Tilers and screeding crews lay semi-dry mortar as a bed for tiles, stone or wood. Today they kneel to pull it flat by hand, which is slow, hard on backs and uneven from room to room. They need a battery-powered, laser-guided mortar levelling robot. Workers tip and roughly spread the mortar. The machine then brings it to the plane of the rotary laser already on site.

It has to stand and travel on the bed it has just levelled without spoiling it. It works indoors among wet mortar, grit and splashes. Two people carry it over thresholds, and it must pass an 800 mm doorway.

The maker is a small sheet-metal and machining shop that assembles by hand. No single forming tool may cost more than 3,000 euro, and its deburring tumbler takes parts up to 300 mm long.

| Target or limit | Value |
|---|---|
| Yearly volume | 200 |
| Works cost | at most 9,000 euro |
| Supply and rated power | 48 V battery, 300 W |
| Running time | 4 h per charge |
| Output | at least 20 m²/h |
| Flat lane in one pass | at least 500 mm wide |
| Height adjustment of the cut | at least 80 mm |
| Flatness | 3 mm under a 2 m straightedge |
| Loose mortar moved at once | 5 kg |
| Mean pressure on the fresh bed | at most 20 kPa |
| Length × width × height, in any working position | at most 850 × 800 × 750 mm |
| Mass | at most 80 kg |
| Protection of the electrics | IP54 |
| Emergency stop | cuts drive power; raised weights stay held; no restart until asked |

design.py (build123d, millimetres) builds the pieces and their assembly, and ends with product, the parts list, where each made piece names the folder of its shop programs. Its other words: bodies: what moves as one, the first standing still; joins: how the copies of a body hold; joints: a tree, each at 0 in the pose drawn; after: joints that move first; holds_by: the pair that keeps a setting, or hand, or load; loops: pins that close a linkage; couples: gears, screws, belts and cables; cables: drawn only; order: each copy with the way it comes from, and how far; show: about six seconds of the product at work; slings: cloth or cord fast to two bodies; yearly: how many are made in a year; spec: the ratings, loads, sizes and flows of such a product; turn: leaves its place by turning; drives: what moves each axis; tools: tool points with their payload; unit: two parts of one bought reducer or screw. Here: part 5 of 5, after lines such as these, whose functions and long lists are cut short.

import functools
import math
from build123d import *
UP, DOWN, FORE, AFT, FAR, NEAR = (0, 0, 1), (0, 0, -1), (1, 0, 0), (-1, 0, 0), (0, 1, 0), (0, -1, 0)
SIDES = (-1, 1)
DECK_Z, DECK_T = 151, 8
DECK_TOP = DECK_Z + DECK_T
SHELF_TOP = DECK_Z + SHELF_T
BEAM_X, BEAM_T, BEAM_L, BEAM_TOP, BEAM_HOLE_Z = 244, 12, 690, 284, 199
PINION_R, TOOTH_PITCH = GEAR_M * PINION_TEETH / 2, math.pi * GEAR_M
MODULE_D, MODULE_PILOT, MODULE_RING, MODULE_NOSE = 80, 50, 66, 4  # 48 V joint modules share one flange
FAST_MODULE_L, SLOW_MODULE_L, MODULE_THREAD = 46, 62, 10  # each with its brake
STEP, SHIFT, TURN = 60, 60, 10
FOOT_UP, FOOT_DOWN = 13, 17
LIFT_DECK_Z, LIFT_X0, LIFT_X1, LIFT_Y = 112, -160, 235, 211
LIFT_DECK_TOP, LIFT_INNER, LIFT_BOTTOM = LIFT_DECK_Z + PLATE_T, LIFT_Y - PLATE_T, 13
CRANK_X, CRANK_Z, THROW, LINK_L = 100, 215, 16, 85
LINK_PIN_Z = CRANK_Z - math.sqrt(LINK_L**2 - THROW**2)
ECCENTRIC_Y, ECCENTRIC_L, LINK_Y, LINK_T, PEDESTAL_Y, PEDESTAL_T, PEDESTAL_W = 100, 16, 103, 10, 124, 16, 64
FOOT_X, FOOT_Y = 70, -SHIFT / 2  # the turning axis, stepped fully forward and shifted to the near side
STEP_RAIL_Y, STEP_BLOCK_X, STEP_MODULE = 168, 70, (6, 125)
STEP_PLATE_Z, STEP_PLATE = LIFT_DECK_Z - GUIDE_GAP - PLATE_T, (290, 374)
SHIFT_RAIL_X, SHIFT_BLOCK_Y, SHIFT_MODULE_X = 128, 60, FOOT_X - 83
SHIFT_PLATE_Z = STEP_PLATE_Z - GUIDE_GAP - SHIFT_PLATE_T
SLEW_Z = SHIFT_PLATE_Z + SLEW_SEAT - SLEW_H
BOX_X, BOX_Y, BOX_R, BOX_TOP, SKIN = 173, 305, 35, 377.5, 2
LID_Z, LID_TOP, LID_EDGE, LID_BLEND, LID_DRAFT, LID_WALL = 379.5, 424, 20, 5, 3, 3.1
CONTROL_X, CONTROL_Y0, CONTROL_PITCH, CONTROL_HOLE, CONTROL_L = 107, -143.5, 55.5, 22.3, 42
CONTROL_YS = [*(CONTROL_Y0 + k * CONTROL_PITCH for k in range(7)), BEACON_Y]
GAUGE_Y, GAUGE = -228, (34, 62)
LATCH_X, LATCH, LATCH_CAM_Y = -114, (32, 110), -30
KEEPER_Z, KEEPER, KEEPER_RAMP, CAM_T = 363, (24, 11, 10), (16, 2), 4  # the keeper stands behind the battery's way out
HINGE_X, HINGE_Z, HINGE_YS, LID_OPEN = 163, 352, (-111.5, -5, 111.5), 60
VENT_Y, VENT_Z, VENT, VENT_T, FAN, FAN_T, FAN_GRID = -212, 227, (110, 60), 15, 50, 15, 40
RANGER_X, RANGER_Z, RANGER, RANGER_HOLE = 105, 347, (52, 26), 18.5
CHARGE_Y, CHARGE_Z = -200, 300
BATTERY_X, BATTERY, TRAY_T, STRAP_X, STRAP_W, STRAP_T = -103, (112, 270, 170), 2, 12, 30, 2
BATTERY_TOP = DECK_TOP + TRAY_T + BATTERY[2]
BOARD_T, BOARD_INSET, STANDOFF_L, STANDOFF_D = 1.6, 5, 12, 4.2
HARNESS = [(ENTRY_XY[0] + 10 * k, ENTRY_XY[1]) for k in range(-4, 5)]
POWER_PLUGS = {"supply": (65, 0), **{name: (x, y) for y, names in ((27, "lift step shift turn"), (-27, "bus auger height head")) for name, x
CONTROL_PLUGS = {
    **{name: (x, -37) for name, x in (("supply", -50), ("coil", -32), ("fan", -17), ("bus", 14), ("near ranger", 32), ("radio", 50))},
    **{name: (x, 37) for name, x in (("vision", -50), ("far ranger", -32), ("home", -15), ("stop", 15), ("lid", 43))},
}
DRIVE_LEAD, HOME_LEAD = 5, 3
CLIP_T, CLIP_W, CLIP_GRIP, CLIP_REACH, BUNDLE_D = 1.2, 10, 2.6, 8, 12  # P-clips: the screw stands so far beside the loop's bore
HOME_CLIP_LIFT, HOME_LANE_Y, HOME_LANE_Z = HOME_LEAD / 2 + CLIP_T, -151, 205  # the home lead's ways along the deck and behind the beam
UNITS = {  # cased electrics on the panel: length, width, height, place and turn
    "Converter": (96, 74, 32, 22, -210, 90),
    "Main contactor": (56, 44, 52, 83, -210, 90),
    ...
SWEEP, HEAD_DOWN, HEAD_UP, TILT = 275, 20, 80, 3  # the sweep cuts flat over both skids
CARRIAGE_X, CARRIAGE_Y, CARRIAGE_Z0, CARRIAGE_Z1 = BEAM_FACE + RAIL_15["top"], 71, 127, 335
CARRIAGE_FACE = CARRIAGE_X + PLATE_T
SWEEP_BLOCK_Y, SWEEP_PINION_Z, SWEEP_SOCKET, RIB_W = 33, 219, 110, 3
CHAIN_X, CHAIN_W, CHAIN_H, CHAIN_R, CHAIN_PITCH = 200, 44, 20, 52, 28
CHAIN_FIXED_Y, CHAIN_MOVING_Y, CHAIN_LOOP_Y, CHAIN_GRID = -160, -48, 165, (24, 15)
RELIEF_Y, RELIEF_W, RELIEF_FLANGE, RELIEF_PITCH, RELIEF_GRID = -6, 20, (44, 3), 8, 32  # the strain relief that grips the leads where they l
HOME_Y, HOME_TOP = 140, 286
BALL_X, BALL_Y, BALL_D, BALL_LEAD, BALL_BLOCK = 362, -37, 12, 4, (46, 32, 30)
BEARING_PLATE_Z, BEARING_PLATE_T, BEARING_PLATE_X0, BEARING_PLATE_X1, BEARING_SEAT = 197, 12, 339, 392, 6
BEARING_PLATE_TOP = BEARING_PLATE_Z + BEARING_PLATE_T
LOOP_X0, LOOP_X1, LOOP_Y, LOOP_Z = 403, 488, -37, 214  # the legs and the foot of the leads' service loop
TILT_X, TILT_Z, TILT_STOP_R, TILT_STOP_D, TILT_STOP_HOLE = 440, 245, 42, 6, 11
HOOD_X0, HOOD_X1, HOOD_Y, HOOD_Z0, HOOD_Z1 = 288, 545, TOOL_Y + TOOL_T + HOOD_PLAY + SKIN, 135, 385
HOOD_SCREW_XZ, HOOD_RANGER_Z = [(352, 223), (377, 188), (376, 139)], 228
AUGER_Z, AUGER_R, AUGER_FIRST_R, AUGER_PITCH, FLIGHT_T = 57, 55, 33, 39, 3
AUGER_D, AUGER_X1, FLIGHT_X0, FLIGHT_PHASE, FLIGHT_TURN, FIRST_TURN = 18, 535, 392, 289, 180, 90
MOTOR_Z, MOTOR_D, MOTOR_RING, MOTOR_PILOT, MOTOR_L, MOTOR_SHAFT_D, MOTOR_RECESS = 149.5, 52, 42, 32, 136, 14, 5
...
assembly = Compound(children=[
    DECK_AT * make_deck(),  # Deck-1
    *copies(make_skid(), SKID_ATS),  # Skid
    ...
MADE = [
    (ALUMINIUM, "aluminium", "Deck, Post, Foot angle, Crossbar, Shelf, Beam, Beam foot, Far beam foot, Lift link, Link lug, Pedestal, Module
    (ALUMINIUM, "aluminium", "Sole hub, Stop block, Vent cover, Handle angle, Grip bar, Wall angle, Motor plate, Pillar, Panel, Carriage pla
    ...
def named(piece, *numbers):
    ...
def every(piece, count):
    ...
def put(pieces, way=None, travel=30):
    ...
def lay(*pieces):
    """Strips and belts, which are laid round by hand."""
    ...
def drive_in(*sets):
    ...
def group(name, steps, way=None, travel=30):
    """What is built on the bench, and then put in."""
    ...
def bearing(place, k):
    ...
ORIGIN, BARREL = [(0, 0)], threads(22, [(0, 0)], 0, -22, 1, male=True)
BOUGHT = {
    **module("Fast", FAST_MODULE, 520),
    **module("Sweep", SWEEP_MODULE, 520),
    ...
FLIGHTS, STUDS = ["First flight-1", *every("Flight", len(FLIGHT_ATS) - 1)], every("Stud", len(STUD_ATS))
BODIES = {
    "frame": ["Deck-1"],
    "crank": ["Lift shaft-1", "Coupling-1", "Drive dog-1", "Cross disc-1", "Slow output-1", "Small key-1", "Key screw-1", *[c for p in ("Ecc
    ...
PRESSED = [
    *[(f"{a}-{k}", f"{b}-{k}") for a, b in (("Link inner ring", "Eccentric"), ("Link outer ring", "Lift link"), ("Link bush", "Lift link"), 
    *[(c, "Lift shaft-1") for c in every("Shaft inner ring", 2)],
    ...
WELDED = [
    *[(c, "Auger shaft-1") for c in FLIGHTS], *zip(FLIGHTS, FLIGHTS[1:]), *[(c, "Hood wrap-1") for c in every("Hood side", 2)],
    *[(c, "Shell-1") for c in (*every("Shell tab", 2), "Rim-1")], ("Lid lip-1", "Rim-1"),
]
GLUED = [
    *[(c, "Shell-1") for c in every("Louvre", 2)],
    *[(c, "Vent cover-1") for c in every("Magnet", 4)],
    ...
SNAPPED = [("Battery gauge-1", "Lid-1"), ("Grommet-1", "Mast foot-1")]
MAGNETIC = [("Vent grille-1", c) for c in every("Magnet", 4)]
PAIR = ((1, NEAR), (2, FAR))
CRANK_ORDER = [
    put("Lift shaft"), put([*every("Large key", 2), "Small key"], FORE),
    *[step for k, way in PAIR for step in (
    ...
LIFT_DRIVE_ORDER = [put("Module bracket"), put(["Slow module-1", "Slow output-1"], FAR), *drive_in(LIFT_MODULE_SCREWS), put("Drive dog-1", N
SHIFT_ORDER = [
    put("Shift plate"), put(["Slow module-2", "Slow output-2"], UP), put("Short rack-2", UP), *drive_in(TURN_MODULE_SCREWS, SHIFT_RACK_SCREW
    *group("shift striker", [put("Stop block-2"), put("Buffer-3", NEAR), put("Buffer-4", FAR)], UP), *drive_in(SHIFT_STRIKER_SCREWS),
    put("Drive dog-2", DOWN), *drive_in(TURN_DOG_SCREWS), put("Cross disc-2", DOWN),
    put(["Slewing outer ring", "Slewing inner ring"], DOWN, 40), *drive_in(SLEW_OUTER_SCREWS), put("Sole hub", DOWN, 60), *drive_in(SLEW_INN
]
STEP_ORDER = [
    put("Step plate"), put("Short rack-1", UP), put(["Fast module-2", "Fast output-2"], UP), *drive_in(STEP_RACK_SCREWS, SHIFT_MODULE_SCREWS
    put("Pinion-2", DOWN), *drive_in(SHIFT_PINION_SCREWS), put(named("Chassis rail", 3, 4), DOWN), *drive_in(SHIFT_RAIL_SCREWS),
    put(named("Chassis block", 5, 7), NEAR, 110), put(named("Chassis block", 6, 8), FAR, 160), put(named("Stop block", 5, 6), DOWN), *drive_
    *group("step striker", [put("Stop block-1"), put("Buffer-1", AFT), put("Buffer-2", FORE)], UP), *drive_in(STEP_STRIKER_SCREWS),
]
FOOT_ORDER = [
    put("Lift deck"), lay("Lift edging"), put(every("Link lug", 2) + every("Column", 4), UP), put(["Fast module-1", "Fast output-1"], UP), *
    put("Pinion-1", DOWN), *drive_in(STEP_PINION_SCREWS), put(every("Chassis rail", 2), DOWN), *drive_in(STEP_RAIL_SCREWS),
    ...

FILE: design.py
LEG_ORDER = [
    put(every("Crossbar", 2), DOWN), *drive_in(DECK_SCREWS), put(named("Post", 1, 3), NEAR), put(named("Post", 2, 4), FAR), *drive_in(POST_SCREWS),
    put(every("Foot angle", 4), DOWN, 70), *drive_in(ANGLE_SCREWS), put(every("Skid", 2), DOWN), *drive_in(SKID_SCREWS),
]
BEAM_ORDER = [
    put("Shelf"), lay("Shelf edging"), put(every("Grip bar", 2), DOWN), *drive_in(GRIP_BAR_SCREWS), put(named("Dowel", 3, 4), FORE), put("Beam", FORE), put(["Beam foot", "Far beam foot"], UP), *drive_in(BEAM_SCREWS, FOOT_BLOCK_SCREWS, FAR_FOOT_SCREWS, FOOT_BEAM_SCREWS),
    put([*every("Sweep rail", 2), "Long rack"], FORE), put("Home switch", AFT), put(every("Stop pin", 2), FORE), *drive_in(SWEEP_RAIL_SCREWS, LONG_RACK_SCREWS, HOME_SCREWS),
    put(named("Lead clip", 4, 5, 6, 7), AFT, 15), *drive_in(BEAM_CLIP_SCREWS),
    put(named("Sweep block", 1, 2), NEAR, 360), put(named("Sweep block", 3, 4), FAR, 360), put(named("Rail stop", 1, 3), NEAR), put(named("Rail stop", 2, 4), FAR), *drive_in(STOP_SCREWS),
]
CARRIAGE_ORDER = [
    put("Carriage plate"), lay("Carriage edging"), put(["Sweep module", "Sweep output"], FORE), *drive_in(SWEEP_MODULE_SCREWS), put("Pinion-3", AFT), *drive_in(SWEEP_PINION_SCREWS),
    put(every("Sweep buffer", 2), AFT), put("Chain arm", AFT), put("Strain relief", UP), *drive_in(ARM_SCREWS, RELIEF_SCREWS),
    put("Thrust block", FORE, 60), put("Large clip-2", FAR), *drive_in(BALL_BLOCK_SCREWS, HEAD_CLIP_SCREW),
]
AUGER_ORDER = [put("Auger shaft"), *[put(c, FORE, 170) for c in FLIGHTS]]
SPINDLE_ORDER = [put("Spindle"), *group("seal nose", [put("Seal nose"), put("Lip seal", AFT)], AFT, 60), put(bearing("Front", 1), AFT, 50), put("Small key-2", FAR)]

AUGER_DRIVE_ORDER = [
    put("Belt case"), put(every("Dowel", 2), AFT), put("Bulkhead", FORE), *drive_in(CASE_SCREWS), *group("spindle", SPINDLE_ORDER, FORE, 70), *drive_in(NOSE_SCREWS),
    *group("motor", [put("Motor plate"), put(["Auger motor", "Motor shaft"], FORE, 40), *drive_in(MOTOR_SCREWS)], FORE, 50),
    put("Auger pulley", AFT, 50), put("Auger belt", AFT, 40), put("Motor pulley", AFT, 40), *drive_in(MOTOR_PLATE_SCREWS),
    put(bearing("Rear", 1), AFT), put(every("End washer", 2), AFT), *drive_in(AUGER_SCREW, MOTOR_END_SCREW),
    put("Belt cover", AFT), *drive_in(COVER_SCREWS, COVER_FOOT_SCREWS), put("Shoe", DOWN), *drive_in(SHOE_SCREWS),
]
SLIDE_ORDER = [
    put("Cheek-1"), put("Tilt stop-1", NEAR), put("Large clip-3", FAR), *drive_in(SLIDE_CLIP_SCREW), put("Bearing plate", FAR),
    *group("far cheek", [put("Cheek-2"), put("Tilt stop-2", FAR)], FAR), *drive_in(BEARING_PLATE_SCREWS), put(every("Slide pad", 2), AFT), *drive_in(PAD_SCREWS),
]
# The lock nut is tightened and its tab bent in the open. The slide then comes up under the bearings and is tightened on carriages that are already on their rails, and the ball nut last
HEIGHT_DRIVE_ORDER = [
    put(every("Height rail", 2), FORE), *drive_in(HEIGHT_RAIL_SCREWS), put(named("Height block", 2, 4), DOWN, 120), put(named("Height block", 1, 3), DOWN, 70),
    put(["Ball screw", "Ball nut"], UP, 160), put("Stop washer", UP), *drive_in(BALL_END_SCREW),
    *group("bearing housing", [put("Bearing housing"), put(bearing("Thrust", 2), DOWN), put(bearing("Thrust", 1), DOWN)], DOWN, 45), put("Tab washer", DOWN), put("Lock nut", DOWN),
    {"group": "slide", "steps": SLIDE_ORDER}, {"put": ["@slide"], "path": [[0, 0, -70], [110, 0, 0]]}, *drive_in(HOUSING_SCREWS, HEIGHT_BLOCK_SCREWS, NUT_SCREWS),
    put("Screw pulley", DOWN), put("Set screw-1", FAR, 12),
    *group("servo", [put(["Height servo", "Servo shaft"]), put("Servo pulley", DOWN), put("Set screw-2", FAR, 12)], UP, 40), *drive_in(SERVO_SCREWS),
    lay("Height belt"),  # with the servo slid in; it is slid out and clamped afterwards
    put("Belt guard", DOWN), *drive_in(BELT_GUARD_SCREWS), put(every("Bellows", 2), DOWN, 50), put("Rail guard", DOWN), *drive_in(RAIL_GUARD_SCREWS),
]
TOOL_ORDER = [
    {"group": "tilt cap", "steps": [put("Tilt cap"), put(bearing("Head", 1), NEAR)]}, {"put": ["@tilt cap"], "path": [[0, 10, 0], [110, 0, 0]]},
    {"put": ["Slow module-3", "Slow output-3"], "path": [[0, -10, 0], [0, 0, 100]]}, *drive_in(TILT_MODULE_SCREWS),
    put("Tilt pin", NEAR), put("Tilt hub", FAR), put("Near tool plate", NEAR), put("Far tool plate", FAR), *drive_in(TILT_PIN_SCREWS, TILT_HUB_SCREWS),
    *group("top plate", [put("Top plate"), put(["Inclinometer", "Small clip"], DOWN), *drive_in(CLINOMETER_SCREWS, MOTOR_CLIP_SCREW)], UP, 40), *drive_in(TOP_PLATE_SCREWS),
    *group("auger drive", AUGER_DRIVE_ORDER, DOWN, 80), *drive_in(BULKHEAD_SCREWS), {"put": ["Auger guard-1"], "path": [[0, 0, -4], [170, 0, 0]]}, *drive_in(GUARD_SCREWS),
    put(every("Hood floor", 2), DOWN), *drive_in(FLOOR_SCREWS),
    *group("auger", AUGER_ORDER, FORE, 170), put("Collar screw-1", FAR, 20), put("Collar screw-2", UP, 20),
]
HOOD_ORDER = [put("Hood wrap"), put("Hood side-1", NEAR), put("Hood side-2", FAR), put("Range sensor-3", FORE, 40), put("Sensor nut-3", AFT, 40)]
SENSOR_ORDER = [
    put("Sensor disc", UP), *group("mast", [put("Mast foot"), put("Grommet", UP), put("Mast", UP), *drive_in(MAST_SCREWS)], UP), *drive_in(DISC_SCREWS),
    *group("screen", [put("Sensor table"), put("Screen", UP), put("Visor", UP), *drive_in(SCREEN_SCREWS, VISOR_SCREWS)], UP),
    put("Camera bracket", FORE), *drive_in(TABLE_SCREWS), put("Camera", FORE), *drive_in(CAMERA_SCREWS),
]
PANEL_ORDER = [put("Panel"), put(every("Standoff", len(STANDOFFS)), DOWN), put([*UNITS, "Power board", "Control board", "Cable entry"], UP), *drive_in(UNIT_SCREWS, BOARD_SCREWS, ENTRY_SCREWS)]
LID_ORDER = [
    put("Lid"), put(["Lamp base", "Lamp dome"], UP, 50), put(["Start bezel", "Start button"], UP, 50), put(["Stop button", "Beacon", "Battery gauge", *every("Selector", 4)], UP, 50),
    put(every("Panel nut", len(CONTROL_YS)), DOWN, 50),
    put(["Latch body", "Latch lever", "Latch spindle"], UP, 45), put("Latch clamp", DOWN), *drive_in(LATCH_SCREWS),
]
# The lid is bonded to its hinges while the shell is still open underneath
SHELL_ORDER = [
    put("Shell"), put("Rim", UP), put("Lid lip", UP), put(every("Shell tab", 2), DOWN), put(STUDS, FORE),
    *[step for k, _ in PAIR for step in group(f"louvre {k}", [put(f"Louvre-{k}"), put(f"Inlet filter-{k}", UP, 100)], AFT)],
    *group("vent", [put("Vent cover"), put([*named("Dowel", 5, 6), *every("Magnet", 4)], FORE)], FORE), put("Fan", AFT), put("Latch keeper", FORE), *drive_in(VENT_SCREWS, FAN_SCREWS, KEEPER_SCREWS),
    put(every("Nut", len(STUDS) + 4)[len(STUDS) :], AFT, 15), *[put([f"Hinge leaf-{k}", f"Hinge arm-{k}"], AFT) for k in (1, 2, 3)], put(every("Nut", len(STUDS)), AFT, 15),
    *[step for k, way in PAIR for step in (put(f"Range sensor-{k}", way, 40), put(f"Sensor nut-{k}", (0, -way[1], 0), 40))], put("Charge socket", AFT, 40), put("Panel nut-9", FORE, 40),
    put(every("Handle angle", 2), DOWN, 110), *[put([f"Handle plate-{k}", f"Handle bail-{k}"], way) for k, way in PAIR], *drive_in(HANDLE_SCREWS),
    lay("Lid seal"), *group("lid", LID_ORDER, UP, 70), put("Latch cam", DOWN), *drive_in(CAM_SCREW),
]
ORDER = [
    put("Deck"), lay("Window edging", "Harness edging", "Deck seal"), put(every("Ball bush", 4), DOWN, 80), put(["Wall angle", "Large clip-1", "Lead clip-3"], DOWN), put(every("Lead clip", 2), UP),
    *drive_in(BUSH_SCREWS, WALL_ANGLE_SCREWS, DECK_CLIP_SCREW, UNDER_CLIP_SCREW, WELL_CLIP_SCREWS),
    *group("crank", CRANK_ORDER, UP, 60), *drive_in(PEDESTAL_SCREWS), put("Coupling", FAR), put("Key screw", FORE), put("Cross disc-1", FAR),
    *group("lift drive", LIFT_DRIVE_ORDER, FAR), *drive_in(BRACKET_SCREWS),
    put(every("Pillar", 4), UP), *drive_in(PILLAR_SCREWS), *group("foot", FOOT_ORDER, DOWN, 110), put("Link pin-1", NEAR), put("Link pin-2", FAR), *LEG_ORDER,
    *group("beam", BEAM_ORDER, UP), *drive_in(SHELF_SCREWS, LANE_SCREWS), put(["Cable chain", "Chain end"], UP), *drive_in(CHAIN_FIXED_SCREWS),
    *group("carriage", CARRIAGE_ORDER, FORE, 130), *drive_in(SWEEP_BLOCK_SCREWS), put("Bridge cover", UP, 40), *drive_in(BRIDGE_SCREWS, CHAIN_MOVING_SCREWS),
    *HEIGHT_DRIVE_ORDER, *TOOL_ORDER, *group("hood", HOOD_ORDER, UP, 260), *drive_in(HOOD_SCREWS), *SENSOR_ORDER,
    put("Well wall", UP, 140), lay("Well seal"),
    put("Battery tray", UP), put("Battery", UP, 50), *group("strap", [put("Battery strap"), put("Strap pad", DOWN, 180)], UP, 180), *drive_in(TRAY_SCREWS),
    *group("panel", PANEL_ORDER, UP), *drive_in(PANEL_SCREWS), *group("shell", SHELL_ORDER, UP, 240), *drive_in(HANDLE_ANGLE_SCREWS, TAB_SCREWS),
    put("Outlet filter", FORE, 25), put("Vent grille", FORE, 15),
]


# ---------------------------------------------------------------- cables
def lead(d, *way, finish="black rubber"):
    """A cable through corners, each bent at 3.3 diameters or at the radius that follows its place. A name says which body the corners after it lie on."""
    body, corners, radii = "frame", [], [item[3] if len(item) > 3 else 3.3 * d for item in way if not isinstance(item, str)]
    for item in way:
        body, corners = (item, corners) if isinstance(item, str) else (body, corners + [(body, Vector(item[:3]))])
    ways = [(b - a).normalized() for (_, a), (_, b) in zip(corners, corners[1:])]
    through = [(*corners[0], ways[0])]
    for (body, p), radius, a, b in zip(corners[1:], radii[1:], ways, ways[1:]):
        back = radius * math.tan(math.radians(a.get_angle(b)) / 2)
        through += [(body, p - a * back, a), (body, p + b * back, b)] if back > 1 else [(body, p, a)]
    return {"d": d, "finish": finish, "through": [[body, list(p), list(heading)] for body, p, heading in [*through, (*corners[-1], ways[-1])]]}


def rise(end, z):
    """A plug that faces up, and the corner above it."""
    return [end, (*end[:2], z)]


def drop(end, z):
    return rise(end, z)[::-1]


def power(name):
    return on(POWER_BOARD_AT, [POWER_PLUGS[name]], BOARD_T)[0]


def signal(name):
    return on(CONTROL_BOARD_AT, [CONTROL_PLUGS[name]], BOARD_T)[0]


def terminal(unit, u):
    """A place on a cased unit's plug strip."""
    return on(UNIT_ATS[unit], [(u, UNITS[unit][1] / 2 - 4.5)], UNITS[unit][2] - 9)[0]


def module_plug(at, length, out, aside=0):
    """A point so far in front of a joint module's socket, and the socket."""
    return on(at, [(MODULE_D / 2 + 6 + out, aside), (MODULE_D / 2 + 6, aside)], length - 10)


def angled_plug(at, length):
    """Where the lead leaves an angled plug on a module that stands upright."""
    return on(at, [(MODULE_D / 2 + 3, 0)], length - 5)[0]


def into_the_well(k, z0, z1):
    return [(*HARNESS[k], z) for z in (z0, z1)]


def in_clip(at, way, across, up):
    """A point so far along a large clip's axis, and off it."""
    return on(at, [(across, way)], BUNDLE_D / 2 + CLIP_T + up)[0]


PACKED = 0.49 * DRIVE_LEAD  # four leads fill a large clip


def to_the_head(k, z):
    """The way of the k-th head cable: through the well behind the links, under the deck, up through the shelf, round the chain, up through the strain relief and under the bridge."""
    x, beside, above = HARNESS[1 + k][0], SIDES[k % 2], SIDES[k // 2]
    lane, out = CHAIN_X + 3.1 * beside, 3.1 * above
    y, under, low, loop = -211 + 5.5 * k, 196 + 7 * k, SHELF_TOP + CHAIN_H / 2, CHAIN_R + out
    bend = [(lane, CHAIN_LOOP_Y + loop * math.tan(math.pi / 12), low - out)]
    bend += [(lane, CHAIN_LOOP_Y + u, low + CHAIN_R + v) for u, v in ring(2 * loop / math.cos(math.pi / 12), 12, -45)[:5]]
    gripped, window = (CHAIN_X + beside * RELIEF_PITCH / 2, RELIEF_Y + above * RELIEF_PITCH / 2), (-15 + 4 * above, 317 - 3 * beside)
    down, clipped = (in_clip(DECK_CLIP_AT, way, -PACKED * beside, PACKED * above) for way in (55 + 2.5 * above, -12))
    return [
        *into_the_well(1 + k, z, under), (x, down[1], under), *drop(down, under), clipped, (lane, y, 137 - 3 * above), (lane, y + 7, low - out), *bend,
        "carriage", (*gripped, low + CHAIN_R + loop), (*gripped, 321.5 - 3 * beside), (CARRIAGE_X - 10, *window), (CARRIAGE_FACE + 10, *window),
    ]


def service_loop(k):
    """The k-th lead of the bundle that hangs between the thrust block and the near cheek, and gives the head its 100 mm of height."""
    inward, across = -PACKED * SIDES[k % 2], PACKED * SIDES[k // 2]
    x0, x1, foot, radius = LOOP_X0 + inward, LOOP_X1 - inward, (LOOP_Y + across, LOOP_Z + inward), (LOOP_X1 - LOOP_X0 - 1) / 2 - inward
    fixed, moving = (HEAD_CLIP[1] + across, HEAD_CLIP[2] + inward), (x1, SLIDE_CLIP[1] + across)
    return [(HEAD_CLIP[0] - 22, *fixed), (x0, *fixed, 19 + inward), (x0, *foot, radius), (x1, *foot, radius), "slide", (*moving, SLIDE_CLIP[2] - 10), (*moving, LOOP_TOPS[k])]


def hop(d, start, end, z, **look):
    """A lead between two plugs that face up."""
    return lead(d, *rise(start, z), *drop(end, z), **look)


def pack_plug(y):
    return (BATTERY_X + 41, y, BATTERY_TOP + 12)


UNDER_CONTROLS, MAIN_SWITCH_Y = LID_TOP - CONTROL_L, CONTROL_YS[6]
STEP_PLUG, TURN_PLUG = angled_plug(STEP_MODULE_AT, FAST_MODULE_L), angled_plug(TURN_MODULE_AT, SLOW_MODULE_L)
SHIFT_PLUG = module_plug(SHIFT_MODULE_AT, FAST_MODULE_L, 18)
LOOP_TOPS = (312, 322, 330, 335)  # where each lead leaves the bundle
SERVO_PLUG = on(SERVO_AT, [SERVO_SOCKET[:2]], SERVO_SOCKET[2])[0]
ON_DECK, UNDER_DECK, ON_BEAM = DECK_TOP + HOME_CLIP_LIFT, DECK_Z - HOME_CLIP_LIFT, BEAM_X - HOME_CLIP_LIFT
LEVEL = dict(  # how high each lead runs over the panel
    pack=367, link=364, supply=368, charge=364, feed=347, logic=354, coil=350, bus=362, radio=340, vision=344, fan=340, near=342, far=340, gauge=352,
    height=364, auger=366, lift=346, step=346, shift=354, turn=358, head=339, servo=346, motor=360, camera=352, home=340, main=358, lid=354, stop=334,
)
# Rails. Pack: 48 V (54.6 V charged), 30 Ah, fused at 40 A, 2 x 4 mm2 to the main contactor; 2 x 2.5 mm2 from its charging port (20 A) to the charge socket (15 A).
#   The farthest selector is the main switch: it works the pack's on-off input through a lead of its own, and so cuts both rails.
#   The gauge reads the pack at the main contactor's input, through a lead of its own that is fused there at 1 A.
# Drive rail: 48 V, 30 A peak, through two contactors in series (50 A) to the power board. The main one closes first and charges the rail through the resistor
#   across the other; the rail's voltage shows if either has welded. One 58 V blade fuse a branch, each lead 2 x 1 mm2 with the CAN pair:
#   lift, turn: slow modules, 2 A rated, 4 A peak, each with its own driver, encoder and brake output, fused at 5 A;
#   step, shift: fast modules, 2.5 A rated, 5 A peak, each with its own driver, encoder and brake output, fused at 7.5 A;
#   head: sweep module with its brake, and from its socket on to the tilt module, fused at 10 A, through the chain;
#   height: servo driver, 5 A, fused at 5 A; its lead through the chain has the servo's phases, encoder and brake;
#   auger: motor driver, 5 A rated, 10 A peak, fused at 10 A; its relay shorts the phases when the rail drops; its lead through the chain has the phases and the Hall sensors;
#   bus: CAN, and the rail's voltage divided down, to the control board.
# Logic rail: 24 V 10 A from the converter, which is fed ahead of both contactors, to the control board (1.8 A in all; 5 V and 3.3 V on the board):
#   stop: a lead of its own to the stop button's two contacts, each in the coil of its own relay with guided contacts, and to two contacts of the start button, each of which seals one relay in;
#   coil: both contactors, each fed by its own relay and switched by its own transistor, so that a stop drops every drive and the brakes close until start is pressed;
#     if the main one stays closed, the resistor across the other still feeds the rail: it needs a contact of that other's relay in series;
#     the transistors switch on only if both relays' break contacts have closed, and start has opened, since the last stop;
#   fan: its transistor; home: the sweep's switch; radio, near and far range sensors, vision computer: 24 V and CAN;
#   lid: start, the three other selectors, lamp and beacon, looped from control to control;
#   camera: from the vision computer through the chain, with 24 V and CAN spurs to the inclinometer and the front range sensor.
CABLES = [
    hop(7, pack_plug(-95), terminal("Main contactor", -18), LEVEL["pack"], finish="orange rubber"),
    hop(7, terminal("Main contactor", 18), terminal("Contactor", -18), LEVEL["link"], finish="orange rubber"),
    lead(7, *rise(terminal("Contactor", 15), LEVEL["supply"]), (108, -150, 355), *drop(power("supply"), 335), finish="orange rubber"),
    lead(6, *rise(pack_plug(-108), LEVEL["charge"]), (-90, CHARGE_Y, LEVEL["charge"]), (-90, CHARGE_Y, CHARGE_Z), (24 - BOX_X, CHARGE_Y, CHARGE_Z)),
    hop(4, terminal("Main contactor", -10), terminal("Converter", -25), LEVEL["feed"]),
    hop(4, terminal("Converter", 25), signal("supply"), LEVEL["logic"]),
    hop(3, signal("coil"), terminal("Main contactor", 4), LEVEL["coil"]),
    hop(3, terminal("Main contactor", 9), terminal("Contactor", 6), LEVEL["coil"] - 3),
    hop(3, signal("bus"), power("bus"), LEVEL["bus"]),
    hop(3, signal("radio"), terminal("Radio receiver", -16), LEVEL["radio"]),
    hop(4, signal("vision"), terminal("Vision computer", -25), LEVEL["vision"]),
    lead(3, *rise(signal("fan"), LEVEL["fan"]), (150, -55, 340), (158, -140, 315), (158, VENT_Y, 290), (158, VENT_Y, VENT_Z + FAN / 2)),
    *[lead(3, *rise(signal(f"{end} ranger"), LEVEL[end]), (x, s * 235, 356), (RANGER_X, s * 260, RANGER_Z), (RANGER_X, s * (BOX_Y - 26), RANGER_Z)) for end, x, s in (("near", 92, -1), ("far", 45, 1))],
    hop(5, power("height"), terminal("Height driver", -20), LEVEL["height"]),
    hop(5, power("auger"), terminal("Auger driver", -30), LEVEL["auger"]),
    lead(5, *rise(power("lift"), LEVEL["lift"]), *into_the_well(5, LEVEL["lift"], 266), (10, 195, 266), (55, 240, 278), *drop(module_plug(LIFT_MODULE_AT, SLOW_MODULE_L, 0)[1], 278)),
    lead(5, *rise(power("step"), LEVEL["step"]), *into_the_well(6, LEVEL["step"], 240), (-15, 20, 230), (-15, 82, 225), "lift frame", *drop(STEP_PLUG, 195)),
    lead(5, *rise(power("shift"), LEVEL["shift"]), *into_the_well(7, LEVEL["shift"], 230), (25, 64, 222), "step plate", *drop((36, *SHIFT_PLUG[0][1:]), 180), *SHIFT_PLUG),
    lead(5, *rise(power("turn"), LEVEL["turn"]), *into_the_well(8, LEVEL["turn"], 245), (50, 25, 240), (40, 25, 195), "shift plate", (36, FOOT_Y, 190), (36, FOOT_Y, 130), *drop(TURN_PLUG, 130)),
    lead(5, *rise(power("head"), LEVEL["head"]), *to_the_head(1, LEVEL["head"]), (327, -25, 308), *module_plug(SWEEP_MODULE_AT, FAST_MODULE_L, 12, 3.5)),
    lead(
        5, *rise(terminal("Height driver", 20), LEVEL["servo"]), *to_the_head(2, LEVEL["servo"]), *service_loop(2),
        (462, SERVO_Y, 330), (425, SERVO_Y, SERVO_PLUG[2]), SERVO_PLUG,
    ),
    lead(
        5, *rise(terminal("Auger driver", 30), LEVEL["motor"]), *to_the_head(0, LEVEL["motor"]), *service_loop(0), "tool", (MOTOR_CLIP[0], -61, 345), *[(MOTOR_CLIP[0], y, MOTOR_CLIP[2]) for y in (-61, -14)],
        (518, -18, 320), (518, -22, 215), (538, -15, 185), (538, 0, MOTOR_Z), on(MOTOR_AT, ORIGIN, MOTOR_L)[0],
    ),
    lead(
        5, *rise(terminal("Vision computer", 25), LEVEL["camera"]), *to_the_head(3, LEVEL["camera"]), *service_loop(3), "tool", (MAST_X, 0, 352),
        (MAST_X, 0, 416), (MAST_X + 22, -32, 412), (TABLE_X1 + 11, -36, 396), (TABLE_X1 + 11, 0, 396), (TABLE_X1 + 11, 0, CAMERA_Z0 - 13),
    ),
    lead(5, "carriage", *module_plug(SWEEP_MODULE_AT, FAST_MODULE_L, 10, -3.5)[::-1], (333, -17, 318), *service_loop(1), (503, -5, 322), *module_plug(TILT_MODULE_AT, SLOW_MODULE_L, 20)),
    lead(3, "tool", (MAST_X, 0, 366), (MAST_X, 14, 340), (440, 39.5, 338), on(CLINOMETER_AT, [(0, CLINOMETER[1] / 2 - 4.5)], CLINOMETER[2] - 9)[0]),
    lead(3, "tool", (MAST_X, 0, 366), (497, 10, 335), (500, 0, HOOD_RANGER_Z), (HOOD_X1 - 26, 0, HOOD_RANGER_Z)),
    lead(
        HOME_LEAD, *rise(signal("home"), LEVEL["home"]), *into_the_well(0, LEVEL["home"], 195), *[(HARNESS[0][0], y, ON_DECK) for y in (-90, HOME_LANE_Y)],
        *[(x, HOME_LANE_Y, z) for x, z in ((100, ON_DECK), (114, 141), (132, UNDER_DECK), (160, UNDER_DECK))], (218, -200, 140), (218, -200, 182),
        *[(ON_BEAM, y, HOME_LANE_Z) for y in (-165, HOME_Y - 25)], (BEAM_X - 10, HOME_Y, HOME_LANE_Z), (BEAM_X - 10, HOME_Y, HOME_TOP - 39),
    ),
    lead(5, *rise(signal("lid"), LEVEL["lid"]), (148, 72, LEVEL["lid"]), "lid", (148, CONTROL_YS[3], LEVEL["lid"]), *drop((CONTROL_X, CONTROL_YS[3], UNDER_CONTROLS), LEVEL["lid"])),
    lead(4, *rise(signal("stop"), LEVEL["stop"]), (150, -20, LEVEL["stop"]), "lid", (150, -50, 358), *drop((CONTROL_X, CONTROL_YS[2], UNDER_CONTROLS), 358)),
    lead(3, *rise(pack_plug(-82), LEVEL["main"]), (-40, -60, LEVEL["main"]), (-40, 205, 336), (156, 205, 336), "lid", (156, 165, 354), (CONTROL_X, MAIN_SWITCH_Y, 360), (CONTROL_X, MAIN_SWITCH_Y, UNDER_CONTROLS)),
    *[lead(3, "lid", *rise((CONTROL_X, a + 6, UNDER_CONTROLS), UNDER_CONTROLS - 11), *drop((CONTROL_X, b - 6, UNDER_CONTROLS), UNDER_CONTROLS - 11)) for a, b in zip(CONTROL_YS, CONTROL_YS[1:])],
    lead(3, *rise(terminal("Main contactor", -3), LEVEL["gauge"]), (156, -180, LEVEL["gauge"]), "lid", (156, GAUGE_Y, LEVEL["gauge"]), *drop((CONTROL_X, GAUGE_Y, LID_TOP - 20), 360)),
]

product = {
    "name": "Mortar levelling robot",
    "yearly": 200,
    "pieces": {**{name: {"folder": name.lower().replace(" ", "_"), "material": material, "finish": finish} for material, finish, names in MADE for name in names.split(", ")}, **BOUGHT},

    "bodies": {body: members + [c for s in Screws.sets if s.body == body for c in s.copies] for body, members in BODIES.items()},
    "joins": [[a, b, how] for how, pairs in (("press", PRESSED), ("weld", WELDED), ("glue", GLUED), ("snap", SNAPPED), ("magnet", MAGNETIC)) for a, b in pairs],
    "joints": [
        # Step, shift, sweep and height end in the controller, ahead of their buffers and stops
        {"name": "foot lift", "type": "slide", "on": "frame", "moves": "lift frame", "at": [CRANK_X, 0, LIFT_DECK_Z], "axis": UP, "range": [-FOOT_DOWN, FOOT_UP]},
        {"name": "crank", "type": "hinge", "on": "frame", "moves": "crank", "at": [CRANK_X, 0, CRANK_Z], "axis": FAR},
        *[{"name": link, "type": "hinge", "on": "crank", "moves": link, "at": [CRANK_X + THROW, s * (LINK_Y + LINK_T / 2), CRANK_Z], "axis": FAR} for link, s in (("near link", -1), ("far link", 1))],
        {"name": "step", "type": "slide", "on": "lift frame", "moves": "step plate", "at": [FOOT_X, 0, STEP_PLATE_Z], "axis": FORE, "range": [-STEP, 0]},
        {"name": "step pinion", "type": "hinge", "on": "lift frame", "moves": "step pinion", "at": [*STEP_MODULE, LIFT_DECK_TOP], "axis": UP},
        {"name": "shift", "type": "slide", "on": "step plate", "moves": "shift plate", "at": [FOOT_X, FOOT_Y, SHIFT_PLATE_Z], "axis": FAR, "range": [0, SHIFT]},
        {"name": "shift pinion", "type": "hinge", "on": "step plate", "moves": "shift pinion", "at": [SHIFT_MODULE_X, 0, STEP_PLATE_Z], "axis": UP},
        # At the ends of the shift the sole is 15 from a skid: the controller turns it fully only near the middle
        {"name": "turn", "type": "hinge", "on": "shift plate", "moves": "sole", "at": [FOOT_X, FOOT_Y, SLEW_Z], "axis": UP, "range": [-TURN, TURN], "after": {"shift": SHIFT / 2}},
        {"name": "sweep", "type": "slide", "on": "frame", "moves": "carriage", "at": [CARRIAGE_X, 0, SWEEP_PINION_Z], "axis": FAR, "range": [-SWEEP, SWEEP]},
        {"name": "sweep pinion", "type": "hinge", "on": "carriage", "moves": "sweep pinion", "at": [CARRIAGE_X, 0, SWEEP_PINION_Z], "axis": FORE},
        {"name": "height", "type": "slide", "on": "carriage", "moves": "slide", "at": [BALL_X, BALL_Y, BEARING_PLATE_Z], "axis": UP, "range": [-HEAD_DOWN, HEAD_UP]},
        {"name": "ball screw", "type": "hinge", "on": "slide", "moves": "ball screw", "at": [BALL_X, BALL_Y, BALL_BEARING_Z], "axis": UP},
        {"name": "servo rotor", "type": "hinge", "on": "slide", "moves": "servo rotor", "at": [BALL_X, SERVO_Y, BEARING_PLATE_TOP], "axis": UP},
        {"name": "tilt", "type": "hinge", "on": "slide", "moves": "tool", "at": [TILT_X, 0, TILT_Z], "axis": FAR, "range": [-TILT, TILT]},
        {"name": "auger", "type": "hinge", "on": "tool", "moves": "auger", "at": [BELT_X, 0, AUGER_Z], "axis": FORE},
        {"name": "motor shaft", "type": "hinge", "on": "tool", "moves": "motor shaft", "at": [BELT_X, 0, MOTOR_Z], "axis": FORE},
        {"name": "lid", "type": "hinge", "on": "frame", "moves": "lid", "at": [HINGE_X, 0, HINGE_Z], "axis": FAR, "range": [0, LID_OPEN], "after": {"latch": 90}, "holds_by": ["Hinge leaf-1", "Hinge arm-1"]},
        {"name": "latch", "type": "hinge", "on": "lid", "moves": "latch", "at": [LATCH_X, LATCH_CAM_Y, KEEPER_Z], "axis": UP, "range": [0, 90], "holds_by": ["Latch body-1", "Latch spindle-1"]},
    ],
    "loops": [{"between": [link, "lift frame"], "at": [CRANK_X, s * (LINK_Y + LINK_T / 2), LINK_PIN_Z], "axis": FAR} for link, s in (("near link", -1), ("far link", 1))],
    "couples": [
        *[{"follows": f"{axis} pinion", "drive": axis, "ratio": math.degrees(1 / PINION_R), "between": [f"Pinion-{k}", rack]} for k, axis, rack in ((1, "step", "Short rack-1"), (2, "shift", "Short rack-2"), (3, "sweep", "Long rack-1"))],
        {"follows": "ball screw", "drive": "height", "ratio": 360 / BALL_LEAD, "between": ["Ball screw-1", "Ball nut-1"], "unit": True},
        {"follows": "servo rotor", "drive": "ball screw", "between": ["Servo pulley-1", "Screw pulley-1"], "belt": "Height belt-1"},
        {"follows": "motor shaft", "drive": "auger", "between": ["Motor pulley-1", "Auger pulley-1"], "belt": "Auger belt-1"},
    ],
    "drives": [
        # The lift module turns the crank: 20 N m on 16 of throw at mid stroke, and more force toward the ends
        {"joint": "foot lift", "by": ["Slow module-1", "Slow output-1"], "rated": 1250, "peak": 2500, "speed": 50, "brake": True},
        {"joint": "step", "by": ["Fast module-1", "Fast output-1"], "rated": 300, "peak": 600, "speed": 300, "brake": True},
        {"joint": "shift", "by": ["Fast module-2", "Fast output-2"], "rated": 300, "peak": 600, "speed": 300, "brake": True},
        {"joint": "turn", "by": ["Slow module-2", "Slow output-2"], "rated": 20, "peak": 40, "speed": 15, "brake": True},
        {"joint": "sweep", "by": ["Sweep module-1", "Sweep output-1"], "rated": 300, "peak": 600, "speed": 300, "brake": True},
        {"joint": "height", "by": ["Height servo-1", "Servo shaft-1"], "rated": 400, "peak": 1000, "speed": 30, "brake": True},
        {"joint": "tilt", "by": ["Slow module-3", "Slow output-3"], "rated": 20, "peak": 40, "speed": 5, "brake": True},
        {"joint": "auger", "by": ["Auger motor-1", "Motor shaft-1"], "rated": 3, "peak": 6, "speed": 3600},  # the working pass advances 22 a turn, which leaves ridges of 1
    ],
    "tools": [{"on": "Auger shaft-1", "at": [(FLIGHT_X0 + AUGER_X1) / 2, 0, AUGER_Z], "payload_kg": 5}],
    "slings": [[c, "carriage", "slide"] for c in every("Bellows", 2)],
    "cables": CABLES,
    "order": ORDER,
    "show": [
        {"move": {"height": 25, "sweep": -SWEEP}, "seconds": 1},
        {"move": {"height": 0, "tilt": -1}, "seconds": 0.9},
        {"move": {"sweep": SWEEP, "auger": 9000, "tilt": 1}, "seconds": 2.5, "steady": True},
        {"move": {"foot lift": FOOT_UP, "height": 15, "tilt": 0}, "seconds": 0.5},
        {"move": {"step": -STEP, "shift": SHIFT / 2, "sweep": 0, "height": 45}, "seconds": 1},
        {"move": {"turn": 8, "height": 60}, "seconds": 0.6},
        {"move": {"foot lift": 0}, "seconds": 0.3},
    ],
    # IP54 holds for the electrics, which lie between sealed seams and filter mats or are sealed units. Guards and bellows keep the mortar off the height axis;
    # the chassis guides have wipers, and their racks run open in grease, shaded by the sole, the shift plate and the lift frame's plates
    "spec": {"size": [720, 700, None], "grams": 70000, "volts": 48, "watts": 300, "ip": 54, "run_hours": 4},
}
